Owners of a stand mixer want to roll pasta dough into lasagne sheets without cranking a separate machine. We need a pasta roller attachment that the mixer carries and drives at its slow outlet. The cook drops flattened dough in from above, catches the sheet below, chooses a thinner setting and feeds it again. The sheet must be even and come away by itself. The setting must not drift under load.

The attachment lives among flour and is brushed clean dry, never washed. Everything that touches dough must suit food contact, and no lubricant may reach the dough.

The mixer is fixed. Its outlet drives a 10 mm square, 10 mm long, that starts just beyond a nose 26 mm in diameter and 8 mm long. The nose locks behind a 4 mm ring by three lugs, 4 mm thick, 48° wide and 32 mm across. When locked, their middles stand 90°, 200° and 340° anticlockwise from the top, seen facing the mixer. The mixer has its own overload protection.

| Item | Target or limit |
|---|---|
| Yearly volume | 30,000 |
| Sheet width | at least 125 mm |
| Thinnest gap, under load | 0.7 mm or less |
| Widest gap | at least 2.2 mm |
| Locked thickness settings | at least 7 |
| Gap difference from end to end | at most 0.1 mm |
| Drive | 5 N m, 30 to 90 rpm |
| Force of stiff dough between the rollers | 500 N |
| Force to release a setting | 10 to 25 N |
| Rolling life | 200 hours |
| Length, with the drive square | at most 270 mm |
| Height and width, feed side up | at most 70 x 110 mm |
| Mass | at most 1.5 kg |
| Factory cost | at most 30 US dollars |

The designer's answer:

**What the dough and the mixer ask**

Stiff dough pushes the rollers apart with 500 N, about 250 N at each end. The mixer gives 5 N m. In the worst case all of it crosses to the second roller, which at a 10 mm gear radius means 500 N on a tooth. Dry cleaning allows plain steel and grease inside, provided that they stay out of the dough's path.

I make the rollers 140 mm long and 19.9 mm in diameter, ground from 20 mm stock. Larger rollers would grip thick dough better, but at 25 mm the solid roller alone gains 0.2 kg, which uses up the mass limit.

**One roller on an eccentric shaft**

One roller stays on a fixed axis and the other moves. Sliding bearing blocks with a cam at each end would work, but the evenness would then depend on two cams agreeing. Instead, the moving roller is a tube that spins on a standing shaft, whose end journals lie 1.05 mm off its middle. Turning the shaft moves both roller ends together.

The roller centres part from 20.32 to 22.38 mm, so the gap runs from 0.42 to 2.48 mm. Nine settings, 20° apart, give steps of 0.12 mm near the ends and 0.36 mm in the middle.

The two bushes in the tube sit 22 to 23 mm from the shaft's supports, so both ends give nearly alike. The shaft is 9.94 mm thick: 250 N x 22.8 mm over 96 mm³ is about 60 MPa from the dough alone.

**Gears whose centres move 2 mm**

The rollers must turn 1:1 at every gap. Ten teeth of module 2 fit the centre distance and leave 2.6 mm between the 10 mm bore and the tooth roots. At the widest gap one row has a contact ratio of only 0.71 (4.17 mm of contact path over a 5.90 mm base pitch) and would lose contact. Two rows, half a pitch apart, take over from each other and give 1.41.

On the drive roller the rows are two copies of one sintered gear. Its teeth stand a quarter pitch off its flats, so the copy that is turned over lands half a pitch away. This saves a tool. On the moving roller, both rows and a hexagon hub are one metal injection moulding in 42CrMo4. The hub lies only 0.35 mm inside the tooth roots, too little for a pressing punch. Both kinds are hardened.

**A thin frame with its bearings outside the gears**

Two 5 mm zinc side plates would weigh 0.30 kg against 0.09 kg for 1.2 mm stainless sheet, and would take the attachment to the mass limit. I use drawn stainless plates with a stiffening rim, 142.3 mm apart on two hexagon tie rods. The frame's cost is still to be worked out.

At the drive end the bushes sit in the plate. At the knob end the gears come first, so the bushes sit beyond them in a 2 mm steel brace on two pillars. The brace holds both roller axes, so its play on the pillars moves them together and leaves the gap alone. All bushes are oil-filled sintered bronze. The moving gear is dense and holds no oil; its bore runs on grease from a groove in the roller.

**Flour on one side, grease on the other**

The moving gear's hub needs a 17.2 mm hole in the knob plate. An acetal shield, 22.6 mm across, rides on the hub and overlaps that hole by at least 1.5 mm at every setting. A step on the drive roller runs 0.3 mm from the plate and covers the other hole. An acetal liner fills the gap at the drive end.

**Getting the sheet off**

A sprung blade rests on each roller's exit side. It is 0.2 mm stainless 301, bent 10° further than it sits, so that it follows the moving roller. Blade and spine are 13 mm each with a fold between them; a flat 26 mm leaf would stick out past the plates. I estimate 22 to 41 N of blade force on the moving roller, still to be tested. The same scraper serves both rollers.

Two folded covers of 0.6 mm stainless form a funnel that narrows to a feed slot 4 mm wide. An 18 mm slot would take thicker dough, but also a finger, and nothing guards the rollers behind it. The test finger for children under three is 5.6 mm thick and stays outside the 4 mm slot. In return the cook must flatten the dough to less than 4 mm, and flatten it again after folding a sheet from the widest gap, which is then 5 mm thick. Both covers end short of the exit side, where crumbs fall out and a brush goes in.

**Holding the setting**

A fixed 4 mm pin stands 2 mm deep in one of nine holes in the knob's back. Dough and tooth forces on the 1.05 mm throw give about 1.1 N m, or 63 N at the pin's 17.5 mm radius. A friction lock could creep; a pin in a hole cannot.

The cook pulls the knob 3 mm against a spring and turns it. The spring's rate is 1.76 N/mm (73,000 / (8 x 12³ x 3)), so its 7.5 to 10.5 mm of compression gives 13 to 18 N. A curved track stops the pulled knob at both ends of its turn.

**The mixer end**

A white housing in glass-filled PBT carries the three lugs and screws to the drive plate. Inside it, a stainless coupling with the 10 mm square is pinned to the drive roller. The spring pin sees 500 N at each of two sections of about 8 mm², or 60 MPa.

**Making 30,000 a year**

- Sheet parts are blanked, then drawn or folded where they need shape, which asks for one thickness and rounded bends. The bush seats in the drive plate and the brace are reamed.
- The drive roller is turned from 303 bar in one piece with its journals; body and journals are ground in one holding. The other roller starts as 20 x 4 tube.
- The knob is die-cast zinc, chromed. Housing, shield and liner are injection moulded. Knob and housing need draft; shield and liner are flat, even plates.
- Bought: lock nuts, screws, clinch nuts, washer and spring pin.

**Order of assembly**

1. Press the bushes into the tube, slide in the eccentric shaft and fill the groove with grease. Fit the brace with its bushes, index pin and pointer.
2. Fit the drive plate with bushes, clinch nuts, tie rods and liner; clinch the covers' tabs behind it.
3. Stand in both rollers, then the shield and the scrapers, which a fixture holds sprung.
4. Lower the knob plate onto the tabs and screw in the pillars.
5. Add the gears in turn, the brace and the end cover.
6. Fit knob, spring, washer, nut and cap.
7. Pin on the coupling, screw on the housing, and gauge the gap.

**Check against the brief**

- Volume: to be tested in production; the processes above are chosen for 30,000 a year.
- Sheet width: met, 140 mm of roller (at least 125 mm).
- Thinnest gap: 0.42 mm empty; with an estimated 0.15 mm of give it is 0.57 mm loaded. To be tested.
- Widest gap: met, 2.48 mm empty (at least 2.2 mm).
- Settings: met, nine (at least seven).
- No drift under load: the pin cannot leave its hole, but its play (1.6°) and that of the shaft's flats (about 2.2°) can shift a middle gap by up to 0.07 mm. Pin holes and flats must fit closer, or the buyer must say what shift is allowed. To be tested.
- Sheet coming away by itself: both blades are sprung against their rollers. To be tested with dough.
- Evenness: estimated at 0.02 mm under load, without the bush seats' tolerance, which must be set so that the whole stays within 0.1 mm. To be tested.
- Drive and dough force: positive drive throughout. At the widest gap one tooth at times carries everything: 450 N across it x 3.5 mm over 4.5 mm³ is about 350 MPa at the drive gears' roots, and about 280 MPa at the moving gear's wider ones, without the fillets' notch effect. Before release, both must be checked against their steels' fatigue strength over 1.08 million turns (200 hours at 90 rpm); if it falls short, the teeth must widen. To be tested.
- Release force: met by calculation, 13 to 18 N before friction (10 to 25 N).
- Life: to be tested, above all the gear bore on grease and the scrapers' sheared tab roots.
- Size: met, 237 mm long, 58 mm high and 94 mm wide (at most 270, 70 and 110 mm).
- Mass: met, 1.30 kg summed over the pieces (at most 1.5 kg).
- Cost: not costed; quotes must show whether it keeps to 30 dollars. Sheet frame, repeated parts and moulded housing serve it.
- Food contact and lubricant: stainless and acetal (food grade still to be named) face the dough; the nickel-plated tie rods stand behind covers and scrapers, but crumbs can drop from them onto the sheet, so their leaded steel must become lead-free. The gear end's two roller holes are covered, but the tabs' slots beside them stay partly open, and at the drive end only the liner and a narrow gap part the oil-filled bushes from the flour, so their oil is food-grade. As no lubricant at all may reach the dough, this stays open: the slots need closing and the bushes a seal. To be tested with flour.
- Mixer fit: drawn to the given sizes, except that a ramp thins each lug's leading 5 mm by up to 1.2 mm and a cone cuts the corners of the square's last 4 mm; to be tried on the mixer.

Weak spots: the attachment has no shear piece and relies on the mixer's overload protection. A hard push of dough on a scraper's edge may shift it in its slots. The 4 mm feed slot keeps fingers out but asks for flatter dough. How well dough flattened by hand goes in, and how far a push spreads the lips, are to be tested. If the slot opens to 5.6 mm, the lips must be stiffened.

design.py (build123d, millimetres) builds the pieces and their assembly, and ends with product, the parts list, where each made piece names the folder of its shop programs. Its other words: bodies: what moves as one, the first standing still; joins: how the copies of a body hold; joints: a tree, each at 0 in the pose drawn; after: joints that move first; holds_by: the pair that keeps a setting, or hand, or load; stops: copies that meet at the end of a range; followers: pushed along until they touch; springs: their two ends; order: each copy with the way it comes from, and how far; show: about six seconds of the product at work; stands: false if it is held, hung or bolted down; mounted: what a wall, door or bench holds; pushed: stays until it is moved on; bends: pressed aside as the other moves; part_of: the larger machine; yearly: how many are made in a year; spec: the ratings, loads, sizes and flows of such a product. Part 1 of 2:

FILE: design.py
"""Pasta sheet roller attachment for a stand mixer.

Each piece is drawn with its own z along the rollers; its x and y become the product's y and z.
"""
from math import acos, atan2, cos, degrees, dist, pi, radians, sin, tan

from build123d import *


# Width between the side plates
ROLLER_L, END_PLAY = 140, 0.15
SHIELD_D, SHIELD_T = 22.6, 1  # shield and liner close the roller ends
SPAN = ROLLER_L + 2 * (SHIELD_T + END_PLAY)

# Side plates: parallelograms with a rim turned outward
PLATE_W, PLATE_H, PLATE_R, SLANT = 58, 73, 12, 25  # both sizes across the flats
PLATE_T, RIM_H, RIM_R = 1.2, 4.2, 3
SLOT_W, SLOT_PLAY = 1.5, 0.2  # slots for the tabs
POSTS = [(13.5, 27), (-15, -30)]  # tie rods, pillars and cover screws

# Rollers and gap setting
ROLLER_D, ROLLER_BORE, ROLLER_EDGE = 19.9, 12, 0.2  # ground from bar 20 and tube 20 x 4
KNOB_AXIS = (1.5, -7.5)
MEAN_GAP, THROW = 1.45, 1.05  # gap 0.42 to 2.48 empty, and about 0.15 more under 500 N of dough
SETTINGS, STEP = 9, 20
SWING = (SETTINGS - 1) * STEP
THROW_ANGLE = 180 + SWING / 2  # the widest setting
DRIVE_AXIS = (KNOB_AXIS[0], KNOB_AXIS[1] + ROLLER_D + MEAN_GAP)
THROW_XY = (THROW * cos(radians(THROW_ANGLE)), THROW * sin(radians(THROW_ANGLE)))
IDLER_AXIS = (KNOB_AXIS[0] + THROW_XY[0], KNOB_AXIS[1] + THROW_XY[1])
SHAFT_D, JOURNAL_D, STEP_D = 10, 7, 17.5  # a step on the drive roller runs close to the knob plate
RUN, SLIDE = 0.06, 0.08  # clearances, off the shaft
TIGHT, LIGHT = 0.06, 0.03  # the bushes are pressed into plates and roller on a sizing mandrel
BUSH_WALL, BUSH_L, BUSH_LEAD, FLANGE_W, FLANGE_T = 1.5, 3.2, 0.3, 3, SHIELD_T
MOUTH_D, SOCKET_L, CHIP_ROOM_D, CHIP_ROOM_L = 13.15, 5.5, 15, 1.5  # a groove ends the broached socket
ROLLER_BUSH_L = 7  # both lie equally far from their journals, so the gap stays parallel under load
SEAT_DEPTHS = {1: SOCKET_L + CHIP_ROOM_L + ROLLER_BUSH_L, -1: 23.5}  # knob end and drive end
CHAMFER, DRILL_CONE = 0.5, tan(radians(20))

# Gears: two rows of teeth, half a pitch apart, take over from each other as the centres part (contact ratio 1.4 at the widest gap)
MODULE, TEETH, PRESSURE_ANGLE, SHIFT = 2, 10, 20, 0.05
TIP_R, ROOT_R, ROOT_FILLET, ROW_W, ROW_PLAY = 12.45, 7.6, 0.6, 3.7, 0.7
GEAR_W, HALF_PITCH = 2 * ROW_W, 180 / TEETH
GEAR_FLATS, BOSS_R, FLATS_ANGLE = 8, 7, HALF_PITCH / 2  # the drive gears lie boss to boss on the drive roller's flats
HUB_D, HUB_FLATS, HUB_PLAY = 14.5, 13, 0.2  # hexagon with round corners, in the adjustable roller
HUB_DRAFT, HUB_FILLET = 0.25, 0.3

# Long covers and scrapers
COVER_T, COVER_INSET, TAB_W, TAB_L, TAB_R = 0.6, 5.5, 4, 4, 1.2
COVER_R, COVER_L = PLATE_R - COVER_INSET, SPAN - 0.2
HEM_R, HEM_L = 2 * COVER_T, 3  # the long edges are folded back
UPPER_LIP, UPPER_LIP_ANGLE = (-12.5, 5.6), 134  # the hemmed lips leave a slot of 4 mm, too narrow for a child's finger
LOWER_LIP, LOWER_LIP_ANGLE = (-12.5, 1), 214
UPPER_TAIL, LOWER_TAIL = 7, 34  # both covers end short of the exit side, where crumbs drop out and a brush goes in
SCRAPER_T, SCRAPER_R, SCRAPER_L = 0.2, 1, SPAN - 0.3  # the hem has this length and locates it between the plates
TOUCH_ANGLE, BLADE_ANGLE, BLADE_W, SPINE_W, STIFFENER_W = 50, 25, 13, 13, 4.5
HEEL_TAB, KNEE_TAB, TAB_ROOT_R, SLOT_FLARE = 3.5, 2, 2, 6  # each tab is an angle that reaches so far to both sides of its fold
BEVEL_ANGLE, EDGE_LAND, BEVEL_W = 20, 0.04, 5
BLADE_PRELOAD = 10  # degrees that the blade is bent further than it sits: it presses with 22 N at the roller's farthest place, 41 N at its nearest

# Frame
HEX_AF, FRAME_THREAD, SHANK_L = 8, 5, 1  # the studs' plain shanks locate in the plates
ROD_STUD_L, PILLAR_STUD_L = 8.5, 8
SPIGOT_D, SPIGOT_L, SPIGOT_PLAY = 5, 1.8, 0.2
BRACE_T, BRACE_R = 2, 7
BRACE_CORNERS = [(22, 42), (-26, 8), (-26, -41), (11, -33)]
PITCH = {3: 0.5, 4: 0.7, 5: 0.8}  # ISO metric coarse

# End cover, pointer and index pin
END_T, END_INSET, END_H, END_R = 0.6, 1.6, 11.2, 3
DIMPLE_D, DIMPLE_FLOOR_D, DIMPLE_H, DIMPLE_R = 13, 9, 1.5, 1.5
SCREW_D, SCREW_L, SCREW_HEAD_D, SCREW_HEAD_H = 3, 6, 6, 1.3  # low flat head, sunk in the dimple
POINTER_W, POINTER_T, POINTER_L, POINTER_R = 4, 2, 7, 24
POINTER_FOOT, TENON_W, TENON_HEAD = (8, 1.2), 6, (2.8, 6.8, 0.6)  # staked in the brace
INDEX_R, INDEX_ANGLE, PIN_D, PIN_PLAY = 17.5, 270, 4, 0.5
COLLAR_D, COLLAR_H, TAIL_D, TAIL_HEAD_D, TAIL_HEAD_H = 6, 1.3, 3, 4.5, 1.2

# Knob
BAND_R, BAND_H, STEP_R, GRIP_R, GRIP_Z, KNOB_H, GRIP_EDGE = 22.5, 7.5, 23, 24.5, 10, 18, 1.2
KNOB_WALL, RING_R, RING_H, TRACK_H, PULL = 2, 13.5, 4.5, 2.5, 3  # the ring holds the index holes
KNOB_HUB_D, KNOB_HUB_H, KNOB_FLATS = 10.2, 8.5, 5.6
TICK_W, TICK_DEPTH, TICK_L = 0.5, 0.25, 4  # one for each setting
CAP_R, CAP_T, CAP_SEAT, CAP_H, CAP_CONE, CAP_EDGE = 22.5, 0.5, 3, 5.5, 1.8, 1.5
CAP_CENTRE_R, CAP_DISH, CAP_TIGHT, CAP_LEAD = 15, 0.5, 0.1, 0.3  # fit
PRY_W, PRY_H, PRY_ANGLE = 4.5, 4, 335  # a notch lets a screwdriver under the cap
SPRING_D, SPRING_WIRE, SPRING_COILS, SPRING_FREE = 13, 1, 3, 17  # 13 N seated, 18 N pulled
SPRING_L = KNOB_HUB_H + PULL - KNOB_WALL
KNOB_THREAD, KNOB_THREAD_L, WASHER_D, WASHER_T = 4, 7.5, 15, 1.2

# Housing and coupling; the mixer's bayonet and square drive are the maker's own
FOOT_H, FOOT_R, SKIRT_T, SKIRT_H = 9.2, 6, 1.2, 2  # the skirt laps over the drive plate's rim
WALL, END_WALL, DRAFT, BLEND, SKIRT_PLAY = 2.5, 4, 1, 0.8, 0.3
RIM_PLAY = 0.05  # under load the plate's rim bears in the rebate and carries the overhang
DRIVE_INSET = SKIRT_T + SKIRT_PLAY
NECK_AXIS, NECK_R, NECK_H, NECK_EDGE = (0.5, 8), 27, 39, 3.5
NOSE_R, NOSE_H, LUG_R, LUG_H, LUG_ANGLE = 13, 8, 16, 4, 48
LUGS = [20, 160, 270]  # unevenly spaced, so that it goes on only with the feed slot up
STOP_ANGLE, RAMP_L, RAMP_H = 14, 5, 1.2  # each lug draws up a ramp, and the drive's torque holds it against its stop
BOSSES, BOSS_D = [(17.5, 35.5), (-16, -20), (13, -21.5)], 7
HOUSING_SCREW_L, PAN_HEAD_D, PAN_HEAD_H, HEAD_SUNK = 12, 5.6, 2.4, 1.2  # ISO 7045
CLINCH_D, CLINCH_H, CLINCH_SHANK_D, CLINCH_SHANK_L = 6.3, 1.5, 4.2, 0.9
COUPLING_D, COUPLING_L, COUPLING_BORE_L = 16, 34, 16
SQUARE, SQUARE_L, POINT_D = 10, 10, 6  # the square's coned point finds the socket
CROSS_PIN_D, CROSS_PIN_AT, CROSS_PIN_GRIP = 4, 7, 0.08

# Stations along the rollers, from their middle
X_ROLLER, X_PLATE = ROLLER_L / 2, SPAN / 2
X_OUTSIDE = X_PLATE + PLATE_T
X_STEP = X_PLATE - 2 * END_PLAY
X_GEAR = X_OUTSIDE + 2 * END_PLAY
X_SHOULDER = X_GEAR + GEAR_W
X_BRACE = X_SHOULDER + END_PLAY + FLANGE_T
X_BRACE_FACE = X_BRACE + BRACE_T
X_DIMPLE = X_BRACE_FACE + END_T
X_FACE = X_DIMPLE + DIMPLE_H
X_KNOB = X_FACE + END_PLAY + 0.5
X_WASHER = X_KNOB + KNOB_HUB_H + PULL
X_HOUSING = X_PLATE + RIM_H + RIM_PLAY - SKIRT_H
X_COUPLING = X_HOUSING + NECK_H + NOSE_H + 0.5 + SQUARE_L - COUPLING_L
X_SHAFT_END = X_COUPLING + COUPLING_BORE_L - 1.5
HUB_L = X_GEAR - X_ROLLER + SOCKET_L
PILLAR_L = X_BRACE - X_OUTSIDE
PIN_L = X_KNOB + RING_H - X_BRACE_FACE
CENTRE_Z = (PLATE_H / 2 - PLATE_R) / cos(radians(SLANT)) + (PLATE_W / 2 - PLATE_R) * tan(radians(SLANT)) + PLATE_R
UP = (Align.CENTER, Align.CENTER, Align.MIN)
DOWN = (Align.CENTER, Align.CENTER, Align.MAX)


def polar(radius, angle, about=(0, 0)):
    return about[0] + radius * cos(radians(angle)), about[1] + radius * sin(radians(angle))


def corners(inset):
    """Corners of the plate's outline, clockwise from the bottom of the feed side."""
    w = PLATE_W / 2 - inset
    h, rise = (PLATE_H / 2 - inset) / cos(radians(SLANT)), w * tan(radians(SLANT))
    return [(-w, -h - rise), (-w, h - rise), (w, h + rise), (w, rise - h)]


def meet(a, angle_a, b, angle_b):
    """Where two lines cross, each given by a point and an angle."""
    along = ((b[0] - a[0]) * sin(radians(angle_b)) - (b[1] - a[1]) * cos(radians(angle_b))) / sin(radians(angle_b - angle_a))
    return polar(along, angle_a, a)


# Folded sheet: its outer face runs clockwise; a tab is (leg, distance along it, side on which its slot has room)
_D, _A, _B, _C = corners(COVER_INSET)
_CREST = polar(COVER_R * (tan(radians(45 + SLANT / 2)) - tan(radians(SLANT))), 180 + SLANT, _B)
UPPER_PATH = [UPPER_LIP, meet(UPPER_LIP, UPPER_LIP_ANGLE, _A, SLANT), _CREST, polar(UPPER_TAIL, -SLANT, _CREST)]
UPPER_TABS = [(0, 2.8, -1), (1, 16, -1), (1, 38, -1)]
LOWER_PATH = [polar(LOWER_TAIL, SLANT, _D), _D, meet(LOWER_LIP, LOWER_LIP_ANGLE, _D, 90), LOWER_LIP]
LOWER_TABS = [(0, 6, -1), (1, 17, -1), (2, 9.3, -1)]
_TIP = polar(ROLLER_D / 2, TOUCH_ANGLE - 90)
_HEEL = polar(BLADE_W, BLADE_ANGLE, _TIP)
_KNEE = polar(SPINE_W, 90, _HEEL)
SCRAPER_PATH = [_TIP, _HEEL, _KNEE, polar(STIFFENER_W, BLADE_ANGLE, _KNEE)]
SCRAPER_TABS = [[polar(-HEEL_TAB, BLADE_ANGLE, _HEEL), _HEEL, polar(HEEL_TAB, 90, _HEEL)],
                [polar(-KNEE_TAB, 90, _KNEE), _KNEE, polar(KNEE_TAB, BLADE_ANGLE, _KNEE)]]
HALF_FOLD = (90 - BLADE_ANGLE) / 2
SCRAPER_PLACES = [Pos(*DRIVE_AXIS), Pos(*IDLER_AXIS) * Rot(180, 0, 0)]
LUG_PLACES = [Pos(*DRIVE_AXIS) * Rot(0, 0, middle + LUG_ANGLE / 2) for middle in LUGS]
INDEX_AT = polar(INDEX_R, INDEX_ANGLE, KNOB_AXIS)
POINTER_AT = polar(POINTER_R, 180, KNOB_AXIS)


def outline(inset=0):
    with BuildSketch() as sketch:
        Polygon(*corners(inset)[::-1], align=None)
        fillet(sketch.vertices(), PLATE_R - inset)
    return sketch.sketch


def double_d(d, flats):
    with BuildSketch() as sketch:
        Circle(d / 2)
        Rectangle(2 * d, flats, mode=Mode.INTERSECT)
    return sketch.sketch


def hexagon(flats):
    with BuildSketch() as sketch:
        RegularPolygon(flats / 2, 6, major_radius=False)
    return sketch.sketch


def hub_section(play=0):
    with BuildSketch() as sketch:
        Circle((HUB_D + play) / 2)
        add(hexagon(HUB_FLATS + play), mode=Mode.INTERSECT)
    return sketch.sketch


def band(path, radius, t):
    """Section of sheet that lies on the right of a path with rounded corners."""
    with BuildSketch() as sketch:
        with BuildLine():
            FilletPolyline(*path, radius=radius)
            offset(amount=t, side=Side.RIGHT)
        make_face()
    return sketch.sketch


def tab_place(path, leg, along, aside):
    a, b = path[leg], path[leg + 1]
    return Pos(*a) * Rot(0, 0, degrees(atan2(b[1] - a[1], b[0] - a[0]))) * Pos(along, aside)


def slot_places(path, tabs, t, play):
    """Each tab lies at one flank of its slot."""
    return [tab_place(path, leg, along, -t / 2 + side * ((SLOT_W - t) / 2 - play)) for leg, along, side in tabs]


def fold_slot(fold, outward, radius, leg, play):
    """A V in which a fold of that outer radius rocks; the flanks fall away from the tab's legs, and one may have play."""
    centre, half = polar(-SCRAPER_R / cos(radians(HALF_FOLD)), outward, fold), HALF_FOLD - SLOT_FLARE
    apex = meet(polar(radius, outward + half, centre), outward + half + 90, polar(radius + play, outward - half, centre), outward - half + 90)
    with BuildSketch() as sketch:
        for side, end in ((1, Align.MIN), (-1, Align.MAX)):
            with Locations(Pos(*apex) * Rot(0, 0, outward + side * half)):
                Rectangle(SLOT_W, leg + 2 * SLOT_PLAY + side * play, align=(Align.MAX, end))
    return sketch.sketch


def plate_slots():
    with BuildSketch() as sketch:
        with Locations(slot_places(UPPER_PATH, UPPER_TABS, COVER_T, SLOT_PLAY) + slot_places(LOWER_PATH, LOWER_TABS, COVER_T, SLOT_PLAY)):
            Rectangle(TAB_W + 2 * SLOT_PLAY, SLOT_W)
        with Locations(SCRAPER_PLACES):  # the blade's force seats the heel on both flanks, and the knee on the one along the spine
            add(fold_slot(_HEEL, -HALF_FOLD, SCRAPER_R + SCRAPER_T, HEEL_TAB, 0))
            add(fold_slot(_KNEE, 180 - HALF_FOLD, SCRAPER_R, KNEE_TAB, SLOT_PLAY))
    return sketch.sketch


def tray(inset, height, radius, t):
    """A drawn tray in the plate's outline; its floor lies on z = 0 and its wall rises."""
    with BuildPart() as part:
        extrude(outline(inset), height, dir=(0, 0, 1))
        fillet(part.edges().group_by(Axis.Z)[0], radius)
        offset(amount=-t, openings=part.faces().sort_by(Axis.Z)[-1])
    return part.part


def tab_strip(w, t, clinched):
    """A tab for each plate, with round corners that lead it in; clinched, the one behind the drive plate is folded flat."""
    tip = X_PLATE + TAB_L
    with BuildPart() as part:
        if clinched:
            fold = TAB_L - PLATE_T + t * (3 - 0.75 * pi)
            with BuildSketch(Plane.YZ):
                add(band([(t / 2, tip), (t / 2, -X_OUTSIDE - t), (t / 2 - fold, -X_OUTSIDE - t)], 2 * t, t))
            extrude(amount=w / 2, both=True)
        else:
            Box(w, t, 2 * tip)
        fillet([edge for end in part.faces().sort_by(SortBy.AREA)[:2] for edge in end.edges().sort_by(SortBy.LENGTH)[:2]], TAB_R)
    return part.part


def hem(t, length):
    with BuildPart() as part:
        with BuildSketch():
            with BuildLine():
                fold = JernArc((0, 0), (1, 0), HEM_R, -180)
                Line(fold @ 1, fold @ 1 - (HEM_L, 0))
                offset(amount=t, side=Side.RIGHT)
            make_face()
        extrude(amount=length / 2, both=True)
    return part.part


def folded(path, radius, t, length, tabs, tab_w, clinched=False):
    """Sheet along a path, with its tabs and a hem at the path's end."""
    with BuildPart() as part:
        extrude(band(path, radius, t), length / 2, both=True)
        with Locations([tab_place(path, leg, along, -t / 2) for leg, along, _ in tabs]):
            add(tab_strip(tab_w, t, clinched))
        with Locations(tab_place(path, len(path) - 2, dist(*path[-2:]), 0)):
            add(hem(t, length))
    return part.part


def turned(*points):
    """A solid of revolution about z from (radius, z) points."""
    with BuildPart() as part:
        with BuildSketch(Plane.XZ):
            Polygon(*points, align=None)
        revolve(axis=Axis.Z)
    return part.part


def stud(d, z, length, relief):
    """A threaded end that rises from a shoulder at z."""
    p, r = PITCH[d], d / 2
    root = r - 0.75 * p
    neck = [(root, z), (root, z + 1.5 * p), (r, z + 2.25 * p)] if relief else [(r, z)]
    return turned((0, z), *neck, (r, z + length - 0.75 * p), (root, z + length), (0, z + length))


def tap_depths(d, screw_depth):
    return screw_depth + 2 * PITCH[d], screw_depth + 4 * PITCH[d]


def tapped_hole(d, screw_depth):
    """A blind hole below z = 0, for a screw that enters so deep."""
    (tapped, drilled), core = tap_depths(d, screw_depth), (d - PITCH[d]) / 2
    return turned((0, 0), (0, -drilled - core * DRILL_CONE), (core, -drilled), (core, -tapped), (d / 2, -tapped), (d / 2, 0))


KNOB_PLATE_HOLES = [(SHAFT_D + 0.6, DRIVE_AXIS), (HUB_D + 2 * THROW + 0.6, KNOB_AXIS), *((FRAME_THREAD + 0.2, at) for at in POSTS)]
DRIVE_PLATE_SEATS = [(SHAFT_D + 2 * BUSH_WALL, DRIVE_AXIS), (JOURNAL_D + 2 * BUSH_WALL, KNOB_AXIS)]
DRIVE_PLATE_HOLES = [*((FRAME_THREAD + 0.2, at) for at in POSTS), *((CLINCH_SHANK_D, at) for at in BOSSES)]
BRACE_SEATS = [(JOURNAL_D + 2 * BUSH_WALL, at) for at in (DRIVE_AXIS, KNOB_AXIS)]
BRACE_HOLES = [*((SPIGOT_D + SPIGOT_PLAY, at) for at in POSTS), (TAIL_D + 0.1, INDEX_AT)]
END_COVER_HOLES = [(JOURNAL_D + 2, KNOB_AXIS), (PIN_D + 1.5, INDEX_AT)]
DIMPLE_HOLES = [(SCREW_D + 0.4, at) for at in POSTS]
TENON_HOLE, POINTER_HOLE = (POINTER_T + 0.2, TENON_W + 0.2), (POINTER_T + 0.6, POINTER_W + 0.6)


def holes(rows):
    with BuildSketch() as sketch:
        for d, at in rows:
            with Locations(at):
                Circle(d / 2)
    return sketch.sketch


def plate_form(side):
    return tray(0, RIM_H, RIM_R, PLATE_T) if side > 0 else tray(DRIVE_INSET, RIM_H, RIM_R, PLATE_T).mirror(Plane.XY)


def side_plate(side, rows):
    with BuildPart() as part:
        add(plate_form(side))
        extrude(holes(rows), PLATE_T, both=True, mode=Mode.SUBTRACT)
        extrude(plate_slots(), PLATE_T, both=True, mode=Mode.SUBTRACT)
    return part.part


def make_knob_plate():
    return side_plate(1, KNOB_PLATE_HOLES)


def make_drive_plate():
    return side_plate(-1, DRIVE_PLATE_HOLES + DRIVE_PLATE_SEATS)


def long_cover(path, tabs, clinched):
    with BuildPart() as part:
        add(folded(path, COVER_R, COVER_T, COVER_L, tabs, TAB_W, clinched))
        with Locations(tab_place(path, 0, 0, 0) * Rot(0, 180, 0)):
            add(hem(COVER_T, COVER_L))
    return part.part


def make_upper_cover(clinched=True):
    return long_cover(UPPER_PATH, UPPER_TABS, clinched)


def make_lower_cover(clinched=True):
    return long_cover(LOWER_PATH, LOWER_TABS, clinched)


def make_scraper():
    """As it sits at the widest gap. Blade and spine are one leaf spring over the whole width; the hemmed leg keeps it straight."""
    tab_sides = [end for tab in SCRAPER_TABS for end in (tab[0], tab[-1])]
    with BuildPart() as part:
        extrude(band(SCRAPER_PATH, SCRAPER_R, SCRAPER_T), X_ROLLER, both=True)
        for tab in SCRAPER_TABS:
            extrude(band(tab, SCRAPER_R, SCRAPER_T), X_PLATE + TAB_L, both=True)
        for z, radius in ((X_ROLLER, TAB_ROOT_R), (X_PLATE + TAB_L, TAB_R)):
            fillet([e for e in part.edges() for at in tab_sides for side in (-1, 1) if dist(tuple(e.center()), (*at, side * z)) < SCRAPER_T], radius)
        with Locations(tab_place(SCRAPER_PATH, 2, STIFFENER_W, 0)):
            add(hem(SCRAPER_T, SCRAPER_L))
        with Locations(tab_place(SCRAPER_PATH, 0, 0, -EDGE_LAND) * Rot(0, 0, -BEVEL_ANGLE)):
            Box(BEVEL_W, 2 * SCRAPER_T, SPAN, align=(Align.CENTER, Align.MAX, Align.CENTER), mode=Mode.SUBTRACT)
    return part.part

def make_roller_tube():
    """The adjustable roller: a seat for a bush at each end, and a socket for its gear's hub."""
    with BuildPart() as part:
        Cylinder(ROLLER_D / 2, ROLLER_L)
        for side, depth in SEAT_DEPTHS.items():
            with Locations(Rot(90 - 90 * side, 0, 0) * Pos(0, 0, X_ROLLER)):
                CounterBoreHole(ROLLER_BORE / 2, SHAFT_D / 2 + BUSH_WALL, depth)
                Hole(MOUTH_D / 2, depth - ROLLER_BUSH_L)
        chamfer(part.edges().group_by(Axis.Z)[0] + part.edges().group_by(Axis.Z)[-1], ROLLER_EDGE)
        with Locations((0, 0, X_ROLLER - SOCKET_L)):
            Cylinder(CHIP_ROOM_D / 2, CHIP_ROOM_L, align=DOWN, mode=Mode.SUBTRACT)
        with BuildSketch(Plane.XY.offset(X_ROLLER)):
            add(hub_section(HUB_PLAY))
        extrude(amount=-SOCKET_L, mode=Mode.SUBTRACT)
    return part.part


def make_roller_bush():
    with BuildPart() as part:
        Cylinder((SHAFT_D + LIGHT) / 2 + BUSH_WALL, ROLLER_BUSH_L)
        chamfer(part.edges().filter_by(GeomType.CIRCLE), BUSH_LEAD)
        Hole(SHAFT_D / 2)
    return part.part

def make_shield():
    """Rides on the gear's hub and covers the knob plate's hole at every setting."""
    with BuildPart() as part:
        with BuildSketch():
            Circle(SHIELD_D / 2)
            add(hub_section(HUB_PLAY), mode=Mode.SUBTRACT)
        extrude(amount=SHIELD_T)
    return part.part


def make_liner():
    """Fills the gap at the rollers' drive end, round the flanges of both bushes."""
    with BuildPart() as part:
        with BuildSketch() as sketch:
            with Locations(DRIVE_AXIS, KNOB_AXIS):
                Circle(SHIELD_D / 2)
            fillet([v for v in sketch.vertices() if KNOB_AXIS[1] + 1 < v.Y < DRIVE_AXIS[1] - 1], SHIELD_T)
            add(holes([(d + 2 * FLANGE_W + HUB_PLAY, at) for d, at in ((SHAFT_D, DRIVE_AXIS), (JOURNAL_D, KNOB_AXIS))]), mode=Mode.SUBTRACT)
        extrude(amount=SHIELD_T)
    return part.part


def gear_outline():
    alpha = radians(PRESSURE_ANGLE)
    base = MODULE * TEETH / 2 * cos(alpha)
    half = degrees((pi / 2 + 2 * SHIFT * tan(alpha)) / TEETH + tan(alpha) - alpha)
    rolls = [acos(base / TIP_R) * k / 5 for k in range(6)]
    flank = [(base / cos(a), half - degrees(tan(a) - a)) for a in rolls]
    with BuildSketch() as sketch:
        with BuildLine():
            for k in range(TEETH):
                at, after = k * 360 / TEETH, (k + 1) * 360 / TEETH
                for side in (-1, 1):
                    Spline([polar(r, at + side * a) for r, a in flank])
                    Line(polar(ROOT_R, at + side * half), polar(base, at + side * half))
                RadiusArc(polar(TIP_R, at + flank[-1][1]), polar(TIP_R, at - flank[-1][1]), TIP_R)
                RadiusArc(polar(ROOT_R, after - half), polar(ROOT_R, at + half), ROOT_R)
        make_face()
        fillet([v for v in sketch.vertices() if Vector(v).length < ROOT_R + 0.1], ROOT_FILLET)
    return sketch.sketch


def drive_gear_outline():
    """The teeth stand a quarter pitch off the flats, so a gear that is turned over stands half a pitch off its twin."""
    return gear_outline().rotate(Axis.Z, FLATS_ANGLE)


def drive_gear_bore():
    return double_d(SHAFT_D + SLIDE / 2, GEAR_FLATS + SLIDE / 2)


def make_drive_gear():
    with BuildPart() as part:
        extrude(drive_gear_outline(), ROW_W - ROW_PLAY, dir=(0, 0, 1))
        Cylinder(BOSS_R, ROW_W, align=UP)
        extrude(drive_gear_bore(), ROW_W, mode=Mode.SUBTRACT)
    return part.part


def gear_rows():
    inner = gear_outline()
    return inner, inner.rotate(Axis.Z, HALF_PITCH)


def make_gear():
    """Both rows of teeth and the hub that drives the adjustable roller, in one metal injection moulding."""
    with BuildPart() as part:
        for k, row in enumerate(gear_rows()):
            extrude(Pos(0, 0, k * ROW_W) * row, ROW_W, dir=(0, 0, 1))
        extrude(hub_section(), -HUB_L, taper=HUB_DRAFT)
        fillet([e for e in part.edges() if e.center().length < ROOT_R - HUB_FILLET], HUB_FILLET)
        Hole(SHAFT_D / 2)
    return part.part


def bush(bore):
    """The flange lies below z = 0 and takes the end thrust."""
    with BuildPart() as part:
        Cylinder((bore + TIGHT) / 2 + BUSH_WALL, BUSH_L, align=UP)
        chamfer(part.edges().group_by(Axis.Z)[-1], BUSH_LEAD)
        Cylinder(bore / 2 + FLANGE_W, FLANGE_T, align=DOWN)
        Hole(bore / 2)
    return part.part


def make_bush():
    return bush(JOURNAL_D)


def make_drive_bush():
    return bush(SHAFT_D)


SHAFT_R, JOURNAL_R = (SHAFT_D - RUN) / 2, (JOURNAL_D - RUN) / 2
X_JOURNAL_END, X_PIVOT_END = X_BRACE + BUSH_L - 0.2, X_PLATE + BUSH_L + CHAMFER


def make_drive_roller():
    """Solid with its journals: the torque goes from the cross pin to the gear's flats through one piece."""
    with BuildPart() as part:
        Cylinder(ROLLER_D / 2, ROLLER_L)
        chamfer(part.edges().filter_by(GeomType.CIRCLE), ROLLER_EDGE)
        Cylinder(STEP_D / 2, X_STEP, align=UP)
        with Locations((0, 0, -X_SHAFT_END)):
            Cylinder(SHAFT_R, X_SHAFT_END + X_GEAR, align=UP)
        extrude(double_d(2 * SHAFT_R, GEAR_FLATS - SLIDE), X_SHOULDER)
        Cylinder(JOURNAL_R, X_JOURNAL_END, align=UP)
        chamfer(part.edges().group_by(Axis.Z)[0] + part.edges().group_by(Axis.Z)[-1], CHAMFER)
        with Locations(Pos(0, 0, -X_COUPLING - CROSS_PIN_AT) * Rot(0, 90, 0)):
            Hole(CROSS_PIN_D / 2)
    return part.part


def make_eccentric_shaft():
    """Journals on the z axis; the body that carries the roller lies off it along x."""
    with BuildPart() as part:
        with Locations((0, 0, -X_PIVOT_END)):
            Cylinder(JOURNAL_R, X_PIVOT_END + X_KNOB, align=UP)
        chamfer(part.edges().group_by(Axis.Z)[0], CHAMFER)
        with Locations((THROW, 0, -X_ROLLER)):
            Cylinder(SHAFT_R, X_ROLLER + X_SHOULDER, align=UP)
        with BuildSketch(Plane.XY.offset(X_KNOB)):
            add(double_d(2 * JOURNAL_R, KNOB_FLATS - SLIDE))
        extrude(amount=X_WASHER - X_KNOB)
        add(stud(KNOB_THREAD, X_WASHER, KNOB_THREAD_L, relief=True))
    return part.part


def make_tie_rod():
    """A spanner holds the hexagon while the lock nut is run on."""
    with BuildPart() as part:
        extrude(hexagon(HEX_AF), -SPAN)
        add(stud(FRAME_THREAD, 0, ROD_STUD_L, relief=False))
        with Locations(Pos(0, 0, -SPAN) * Rot(180, 0, 0)):
            add(tapped_hole(FRAME_THREAD, PILLAR_STUD_L - PLATE_T), mode=Mode.SUBTRACT)
    return part.part


def make_pillar():
    """Clamps the knob plate to a tie rod, and carries the brace and a cover screw."""
    with BuildPart() as part:
        extrude(hexagon(HEX_AF), PILLAR_L)
        Cylinder(SPIGOT_D / 2, PILLAR_L + SPIGOT_L, align=UP)
        Cylinder(FRAME_THREAD / 2, PILLAR_STUD_L, align=DOWN)
        with Locations((0, 0, PILLAR_L + SPIGOT_L)):
            add(tapped_hole(SCREW_D, SCREW_L - END_T - BRACE_T + SPIGOT_L), mode=Mode.SUBTRACT)
    return part.part


def make_brace():
    with BuildPart() as part:
        with BuildSketch() as sketch:
            Polygon(*BRACE_CORNERS, align=None)
            fillet(sketch.vertices(), BRACE_R)
            add(holes(BRACE_HOLES + BRACE_SEATS), mode=Mode.SUBTRACT)
            with Locations(POINTER_AT):
                Rectangle(*TENON_HOLE, mode=Mode.SUBTRACT)
        extrude(amount=BRACE_T)
    return part.part


def make_index_pin(tail=BRACE_T, riveted=True):
    with BuildPart() as part:
        Cylinder(PIN_D / 2, PIN_L, align=UP)
        fillet(part.edges().group_by(Axis.Z)[-1], 0.4)
        Cylinder(COLLAR_D / 2, COLLAR_H, align=UP)
        Cylinder(TAIL_D / 2, tail, align=DOWN)
        if riveted:
            with Locations((0, 0, -tail)):
                Cylinder(TAIL_HEAD_D / 2, TAIL_HEAD_H, align=DOWN)
    return part.part


def end_cover_form():
    """The face lies on z = 0, with the wall and the screw dimples below it."""
    reach = DIMPLE_D / 2 + 1
    with BuildPart() as dimple:
        with BuildSketch(Plane.XZ):
            add(band([(0, -DIMPLE_H), (DIMPLE_FLOOR_D / 2, -DIMPLE_H), (DIMPLE_D / 2, 0), (reach, 0)], DIMPLE_R, END_T))
        revolve(axis=Axis.Z)
    with BuildPart() as part:
        add(tray(END_INSET, END_H, END_R, END_T).mirror(Plane.XY))
        with Locations(POSTS):
            Hole(reach, END_T)
            add(dimple.part)
    return part.part


def make_end_cover():
    with BuildPart() as part:
        add(end_cover_form())
        with BuildSketch():
            add(holes(END_COVER_HOLES + DIMPLE_HOLES))
            with Locations(POINTER_AT):
                Rectangle(*POINTER_HOLE)
        extrude(amount=-END_H, mode=Mode.SUBTRACT)
    return part.part


POINTER_H = X_FACE - X_BRACE_FACE + POINTER_L


def make_pointer(tenon=BRACE_T, staked=True):
    """Stands on the brace and reaches through the end cover."""
    with BuildPart() as part:
        Box(POINTER_T, POINTER_W, POINTER_H, align=UP)
        fillet(part.edges().group_by(Axis.Z)[-1].filter_by(Axis.X), POINTER_W / 2 - 0.1)
        Box(POINTER_T, *POINTER_FOOT, align=UP)
        Box(POINTER_T, TENON_W, tenon, align=DOWN)
        if staked:
            with Locations((0, 0, -tenon)):
                Box(*TENON_HEAD, align=DOWN)
    return part.part


KNOB_PARTING = KNOB_H - GRIP_EDGE


def pry_notch():
    with BuildPart() as part:
        with BuildSketch(Plane.XY.offset(KNOB_H - PRY_H)), PolarLocations(CAP_R + 0.5, 1, PRY_ANGLE):
            Rectangle(PRY_W, PRY_W)
        extrude(amount=PRY_H + 1, taper=-3 * DRAFT)
    return part.part


def make_knob(stock=0):
    """The casting has stock in the cap's seat, and a round cored hole that is drilled and broached."""
    lean, seat, cast = tan(radians(DRAFT)), KNOB_H - CAP_SEAT, CAP_R - stock
    inner = BAND_R - KNOB_WALL
    mouth = [(cast, KNOB_H)] if stock else [(CAP_R + CAP_LEAD, KNOB_H), (CAP_R, KNOB_H - CAP_LEAD)]
    with BuildPart() as part:
        with BuildSketch(Plane.XZ) as section:
            Polygon((0, 0), (BAND_R - BAND_H * lean, 0), (BAND_R, BAND_H), (STEP_R, BAND_H), (GRIP_R - (KNOB_PARTING - GRIP_Z) * lean, GRIP_Z),
                    (GRIP_R, KNOB_PARTING), (GRIP_R - GRIP_EDGE * lean, KNOB_H), *mouth, (cast - stock / 3, seat), (CAP_R - 0.7, seat), (CAP_R - 0.9, GRIP_Z + 1),
                    (inner, BAND_H + 1), (inner - 0.2, RING_H), (RING_R, RING_H), (RING_R - 1, KNOB_WALL),
                    (KNOB_HUB_D / 2, KNOB_WALL), (KNOB_HUB_D / 2 - 0.2, KNOB_HUB_H), (0, KNOB_HUB_H), align=None)
            fillet(section.vertices().group_by(Axis.Y)[1] + section.vertices().group_by(Axis.Y)[2], 0.4)
            fillet(section.vertices().group_by(Axis.Y)[-1].sort_by(Axis.X)[-1], GRIP_EDGE - 0.1)
            fillet(section.vertices().group_by(Axis.Y)[0].sort_by(Axis.X)[-1], 0.5)
        revolve(axis=Axis.Z)
        if stock:
            Cone(KNOB_FLATS / 2 - 2 * stock, KNOB_FLATS / 2 - stock, KNOB_HUB_H, align=UP, mode=Mode.SUBTRACT)
        else:  # slides on the shaft's flats
            extrude(double_d(JOURNAL_D, KNOB_FLATS).rotate(Axis.Z, THROW_ANGLE), KNOB_HUB_H, mode=Mode.SUBTRACT)
        with BuildSketch():  # the track's ends stop the pulled knob
            SlotArc(CenterArc((0, 0), INDEX_R, INDEX_ANGLE, SWING, mode=Mode.PRIVATE), PIN_D + 2.2 * PIN_PLAY)
        extrude(amount=TRACK_H, dir=(0, 0, 1), taper=3, mode=Mode.SUBTRACT)
        with PolarLocations(INDEX_R, SETTINGS, INDEX_ANGLE, SWING, endpoint=True):
            Cone((PIN_D + PIN_PLAY) / 2 + 0.15, (PIN_D + PIN_PLAY) / 2, RING_H, align=UP, mode=Mode.SUBTRACT)
        add(pry_notch(), mode=Mode.SUBTRACT)
        with PolarLocations(BAND_R, SETTINGS, 180, SWING, endpoint=True), Locations(Rot(0, DRAFT, 0)):
            Box(2 * (TICK_DEPTH + BAND_H * lean), TICK_W, 2 * TICK_L, mode=Mode.SUBTRACT)
    return part.part


def make_knob_cap(stock=0):
    r = CAP_R + CAP_TIGHT / 2 + stock
    with BuildPart() as part:
        with BuildSketch(Plane.XZ):
            add(band([(0, CAP_H - CAP_DISH), (CAP_CENTRE_R - 1.5, CAP_H - CAP_DISH), (CAP_CENTRE_R, CAP_H), (r, CAP_H - CAP_CONE), (r, 0)], CAP_EDGE, CAP_T))
        revolve(axis=Axis.Z)
    return part.part


def make_spring():
    with BuildPart() as part:
        Cylinder(SPRING_D / 2, SPRING_L, align=UP)
        Hole(SPRING_D / 2 - SPRING_WIRE)
    return part.part


def housing_body(skin=0, end=0):
    """Foot and neck, rising from z = 0, less a skin and the neck's end wall."""
    with BuildPart() as part:
        extrude(outline(skin), FOOT_H - skin, dir=(0, 0, 1), taper=DRAFT)
        fillet(part.edges().group_by(Axis.Z)[-1], FOOT_R - skin)
        with BuildSketch(), Locations(NECK_AXIS):
            Circle(NECK_R - skin)
        extrude(amount=NECK_H - end, taper=DRAFT)
        fillet(part.edges(Select.NEW), BLEND + skin / 2)
        fillet(part.edges().group_by(Axis.Z)[-1], NECK_EDGE - skin)
    return part.part


def sector(inner, outer, first, last, start, end):
    """A drafted ring sector with a lead-in, between two angles and two heights."""
    lean = (end - start) * tan(radians(DRAFT))
    with BuildPart() as part:
        with BuildSketch(Plane.XY.offset(start)):
            Polygon((0, 0), polar(2 * outer, first), polar(2 * outer, last), align=None)
        extrude(amount=end - start, taper=DRAFT)
        add(turned((inner, start), (outer, start), (outer - lean, end - CHAMFER), (outer - lean - CHAMFER, end), (inner + lean, end)), mode=Mode.INTERSECT)
    return part.part


def lug_window():
    """The room under a lug whose leading end lies on the x axis: it leaves the stop standing and forms the ramp."""
    under = NECK_H + NOSE_H - LUG_H
    with BuildPart() as part:
        add(sector(NOSE_R - 0.5, LUG_R + 0.6, STOP_ANGLE - LUG_ANGLE, 5, NECK_H - END_WALL, under + 2 * RAMP_H))
        with BuildSketch(Plane.YZ):
            Polygon((-2 * LUG_R, 0), (RAMP_L, 0), (RAMP_L, under + 2 * RAMP_H), (-RAMP_L, under), (-2 * LUG_R, under), align=None)
        extrude(amount=2 * LUG_R, both=True, mode=Mode.INTERSECT)
    return part.part


def housing_room():
    """The hollow, with the rebate for the plate, a window under each bayonet lug and the hole for the coupling."""
    with BuildPart() as part:
        add(housing_body(WALL, END_WALL))
        extrude(outline(SKIRT_T), SKIRT_H, dir=(0, 0, 1))
        with Locations(LUG_PLACES):
            add(lug_window())
        with BuildSketch(Plane.XY.offset(NECK_H + NOSE_H)), Locations(DRIVE_AXIS):
            Circle(COUPLING_D / 2 + 0.5)
        extrude(amount=-NOSE_H - END_WALL, taper=-DRAFT)
    return part.part


def screw_holes():
    foot = X_OUTSIDE - X_HOUSING
    return [Pos(*at, foot) * Solid.make_cone(SCREW_D / 2 + 0.3, SCREW_D / 2 + 0.2, FOOT_H - HEAD_SUNK - foot) for at in BOSSES]


def make_housing():
    top, foot = NECK_H + NOSE_H, X_OUTSIDE - X_HOUSING
    boss_h = FOOT_H - 1 - foot
    with BuildPart() as part:
        add(housing_body())
        with Locations((*DRIVE_AXIS, NECK_H - 1)):
            Cone(NOSE_R, NOSE_R - (NOSE_H + 1) * tan(radians(DRAFT)), NOSE_H + 1, align=UP)
        fillet(part.edges(Select.NEW), BLEND)
        chamfer(part.edges().group_by(Axis.Z)[-1], CHAMFER)
        with Locations(LUG_PLACES):
            add(sector(NOSE_R - 3, LUG_R, -LUG_ANGLE, 0, NECK_H - 1, top))
        add(housing_room(), mode=Mode.SUBTRACT)
        with Locations([(*at, foot) for at in BOSSES]):
            Cone(BOSS_D / 2, BOSS_D / 2 + boss_h * tan(radians(DRAFT)), boss_h, align=UP)
        fillet(part.edges(Select.NEW), BLEND)
        add(screw_holes(), mode=Mode.SUBTRACT)
        with Locations([(*at, FOOT_H) for at in BOSSES]):
            Cone(PAN_HEAD_D / 2 + 0.2, PAN_HEAD_D / 2 + 0.3, HEAD_SUNK, align=DOWN, mode=Mode.SUBTRACT)
    return part.part.mirror(Plane.XY)


def make_coupling():
    bore, r, cone = SHAFT_D / 2, COUPLING_D / 2, (COUPLING_D - POINT_D) / 2
    with BuildPart() as part:
        Cylinder(r, COUPLING_L - SQUARE_L, align=UP)
        with Locations((0, 0, COUPLING_L)):  # square drive for the mixer's outlet
            Box(SQUARE, SQUARE, SQUARE_L, align=DOWN)
        add(turned((bore + CHAMFER, 0), (r, 0), (r, COUPLING_L - cone), (POINT_D / 2, COUPLING_L), (0, COUPLING_L),
                   (0, COUPLING_BORE_L + bore * DRILL_CONE), (bore, COUPLING_BORE_L), (bore, CHAMFER)), mode=Mode.INTERSECT)
        with Locations(Pos(0, 0, CROSS_PIN_AT) * Rot(0, 90, 0)):
            Hole(CROSS_PIN_D / 2)
    return part.part


def pan_screw(length, head_d, head_h):
    r = SCREW_D / 2
    with BuildPart() as part:
        Cylinder(head_d / 2, head_h, align=UP)
        fillet(part.edges().group_by(Axis.Z)[-1], 0.4 * head_h)
        Cylinder(r, length, align=DOWN)
        chamfer(part.edges().group_by(Axis.Z)[0], 0.35)
        with BuildSketch(Plane.XY.offset(head_h)):  # cross recess
            Rectangle(0.6 * head_d, 0.6 * r)
            Rectangle(0.6 * r, 0.6 * head_d)
        extrude(amount=-0.7 * head_h, mode=Mode.SUBTRACT)
    return part.part


def make_cover_screw():
    return pan_screw(SCREW_L, SCREW_HEAD_D, SCREW_HEAD_H)


def make_housing_screw():
    return pan_screw(HOUSING_SCREW_L, PAN_HEAD_D, PAN_HEAD_H)


def make_clinch_nut():
    with BuildPart() as part:
        Cylinder(CLINCH_D / 2, CLINCH_H, align=UP)
        Cylinder(CLINCH_SHANK_D / 2, CLINCH_SHANK_L, align=DOWN)
        Hole(SCREW_D / 2)
    return part.part


def lock_nut(d, flats, hexagon_h, height):
    """ISO 10511"""
    with BuildPart() as part:
        extrude(hexagon(flats), hexagon_h)
        with Locations((0, 0, hexagon_h)):
            Cone(0.47 * flats, 0.4 * flats, height - hexagon_h, align=UP)
        Hole(d / 2)
    return part.part


def make_frame_nut():
    return lock_nut(FRAME_THREAD, 8, 4.7, 6.2)


def make_knob_nut():
    return lock_nut(KNOB_THREAD, 7, 3.2, 5)

def make_spring_washer():
    with BuildPart() as part:
        Cylinder(WASHER_D / 2, WASHER_T, align=UP)
        Hole(KNOB_THREAD / 2 + 0.15)
    return part.part


def make_cross_pin():
    with BuildPart() as part:
        Cylinder((CROSS_PIN_D + CROSS_PIN_GRIP) / 2, COUPLING_D, align=UP)  # ISO 8752, as driven in
        chamfer(part.edges().filter_by(GeomType.CIRCLE), 0.3)
        Hole(CROSS_PIN_D / 2 - 0.8)
        Box(0.4, CROSS_PIN_D, COUPLING_D, align=(Align.CENTER, Align.MIN, Align.MIN), mode=Mode.SUBTRACT)
    return part.part


def point(x, at=(0, 0)):
    return [x, at[0], at[1] + CENTRE_Z]


def place(x, at=(0, 0), turn=0, flip=False):
    return Pos(*point(x, at)) * Plane.YZ.location * Rot(0, 0, turn) * Rot(180 * flip, 0, 0)


if __name__ == "__main__":
    drive_gear, roller_bush, small_bush, scraper, rod, pillar = make_drive_gear(), make_roller_bush(), make_bush(), make_scraper(), make_tie_rod(), make_pillar()
    frame_nut, clinch_nut, cover_screw, housing_screw = make_frame_nut(), make_clinch_nut(), make_cover_screw(), make_housing_screw()

    assembly = Compound(children=[
        place(-X_PLATE) * make_drive_plate(),  # Drive plate-1
        place(X_PLATE) * make_knob_plate(),  # Knob plate-1
        place(0) * make_upper_cover(),  # Upper cover-1
        place(0) * make_lower_cover(),  # Lower cover-1
        *[place(0) * at * scraper for at in SCRAPER_PLACES],  # Scraper
        *[place(-X_PLATE, at, flip=True) * rod for at in POSTS],  # Tie rod
        *[place(-X_OUTSIDE, at, flip=True) * frame_nut for at in POSTS],  # Frame nut
        *[place(X_OUTSIDE, at, 15) * pillar for at in POSTS],  # Pillar
        place(-X_PLATE, DRIVE_AXIS, flip=True) * make_drive_bush(),  # Drive bush-1
        place(-X_PLATE, KNOB_AXIS, flip=True) * small_bush,  # Bush-1
        *[place(X_BRACE, at) * small_bush for at in (DRIVE_AXIS, KNOB_AXIS)],  # Bush
        place(-X_PLATE) * make_liner(),  # Liner-1
        place(0, DRIVE_AXIS, FLATS_ANGLE) * make_drive_roller(),  # Drive roller-1
        *[place(x, DRIVE_AXIS, FLATS_ANGLE, flip) * drive_gear for x, flip in ((X_GEAR, False), (X_SHOULDER, True))],  # Drive gear
        place(0, IDLER_AXIS) * make_roller_tube(),  # Roller tube-1
        *[place(side * (X_ROLLER - depth + ROLLER_BUSH_L / 2), IDLER_AXIS) * roller_bush for side, depth in SEAT_DEPTHS.items()],  # Roller bush
        place(X_ROLLER + END_PLAY / 2, IDLER_AXIS) * make_shield(),  # Shield-1
        place(X_GEAR, IDLER_AXIS) * make_gear(),  # Gear-1
        place(-X_COUPLING, DRIVE_AXIS, FLATS_ANGLE, flip=True) * make_coupling(),  # Coupling-1
        place(-X_COUPLING - CROSS_PIN_AT, DRIVE_AXIS, FLATS_ANGLE) * Rot(0, 90, 0) * Pos(0, 0, -COUPLING_D / 2) * make_cross_pin(),  # Cross pin-1
        place(-X_HOUSING) * make_housing(),  # Housing-1
        *[place(-X_PLATE, at) * clinch_nut for at in BOSSES],  # Clinch nut
        *[place(HEAD_SUNK - FOOT_H - X_HOUSING, at, flip=True) * housing_screw for at in BOSSES],  # Housing screw
        place(0, KNOB_AXIS, THROW_ANGLE) * make_eccentric_shaft(),  # Eccentric shaft-1
        place(X_BRACE) * make_brace(),  # Brace-1
        place(X_BRACE_FACE, INDEX_AT) * make_index_pin(),  # Index pin-1
        place(X_FACE) * make_end_cover(),  # End cover-1
        place(X_BRACE_FACE, POINTER_AT) * make_pointer(),  # Pointer-1
        *[place(X_DIMPLE, at, 30) * cover_screw for at in POSTS],  # Cover screw
        place(X_KNOB, KNOB_AXIS) * make_knob(),  # Knob-1
        place(X_KNOB + KNOB_WALL, KNOB_AXIS) * make_spring(),  # Knob spring-1
        place(X_WASHER, KNOB_AXIS) * make_spring_washer(),  # Washer-1
        place(X_WASHER + WASHER_T, KNOB_AXIS) * make_knob_nut(),  # Knob nut-1
        place(X_KNOB + KNOB_H - CAP_SEAT, KNOB_AXIS) * make_knob_cap(),  # Knob cap-1
    ])


def made(folder, material, finish, **more):
    return {"folder": folder, "material": material, "finish": finish, **more}


def put(side, travel, *copies):
    """A step of assembly along the rollers: side 1 is the knob end, -1 the drive end."""
    return {"put": list(copies), "from": [side, 0, 0], "travel": travel}


def thread(male, d, start, end):
    return {"male": male, "d": d, "pitch": PITCH[d], "from": [0, 0, start], "to": [0, 0, end]}


SHEET, BAR, BRIGHT = "stainless steel 304", "stainless steel 303", "polished stainless steel"
product = {
    "name": "Pasta sheet roller attachment",
    "yearly": 30000,
    "pieces": {
        "Drive plate": made("drive_plate", SHEET, BRIGHT),
        "Knob plate": made("knob_plate", SHEET, BRIGHT),
        "Upper cover": made("upper_cover", SHEET, BRIGHT, set=True),
        "Lower cover": made("lower_cover", SHEET, BRIGHT, set=True),
        "Scraper": made("scraper", "stainless spring steel 301", "stainless steel", flexible=True),
        "Tie rod": made("tie_rod", "free-cutting steel 11SMnPb30", "nickel",
                        threads=[thread(True, FRAME_THREAD, SHANK_L, ROD_STUD_L), thread(False, FRAME_THREAD, -SPAN, PILLAR_STUD_L - SPAN)]),
        "Pillar": made("pillar", "cold-heading steel C10C", "zinc steel",
                       threads=[thread(True, FRAME_THREAD, -SHANK_L, -PILLAR_STUD_L), thread(False, SCREW_D, PILLAR_L + SPIGOT_L, PILLAR_L + SPIGOT_L - SCREW_L)]),
        "Drive bush": made("drive_bush", "sintered bronze", "bronze"),  # all sintered bronze is filled with food-grade oil
        "Bush": made("bush", "sintered bronze", "bronze"),
        "Liner": made("liner", "acetal (POM)", "dark grey plastic"),
        "Shield": made("shield", "acetal (POM)", "dark grey plastic"),
        "Drive roller": made("drive_roller", BAR, BRIGHT),
        "Roller tube": made("roller_tube", SHEET, BRIGHT),
        "Roller bush": made("roller_bush", "sintered bronze", "bronze"),
        "Drive gear": made("drive_gear", "sintered steel", "steel"),  # hardened, filled with oil and greased
        "Gear": made("gear", "alloy steel 42CrMo4", "steel"),  # hardened and greased; the groove behind the roller's socket holds grease for its bore
        "Coupling": made("coupling", BAR, "stainless steel"),
        "Housing": made("housing", "PBT-GF30", "white plastic"),
        "Eccentric shaft": made("eccentric_shaft", BAR, "stainless steel"),
        "Brace": made("brace", "structural steel S355", "zinc steel"),
        "Index pin": made("index_pin", "case-hardening steel 16MnCr5", "zinc steel", set=True),
        "End cover": made("end_cover", SHEET, BRIGHT),
        "Pointer": made("pointer", SHEET, BRIGHT, set=True),
        "Knob": made("knob", "zinc", "chrome"),
        "Knob spring": made("knob_spring", SHEET, "stainless steel"),
        "Knob cap": made("knob_cap", SHEET, BRIGHT),
        "Frame nut": {"bought": "ISO7040 M5"},
        "Knob nut": {"bought": "ISO10511 M4"},
        "Washer": {"bought": "large plain washer 4.3 x 15 x 1.2", "material": SHEET, "finish": "stainless steel", "grams": 1.5},
        "Cross pin": {"bought": "slotted spring pin ISO 8752, 4 x 16", "material": "stainless spring steel 301", "finish": "stainless steel", "grams": 1},
        "Cover screw": {"bought": "low head screw M3x6, cross recess, with locking patch", "material": SHEET, "finish": "stainless steel", "grams": 0.5, "threads": [thread(True, SCREW_D, 0, -SCREW_L)]},
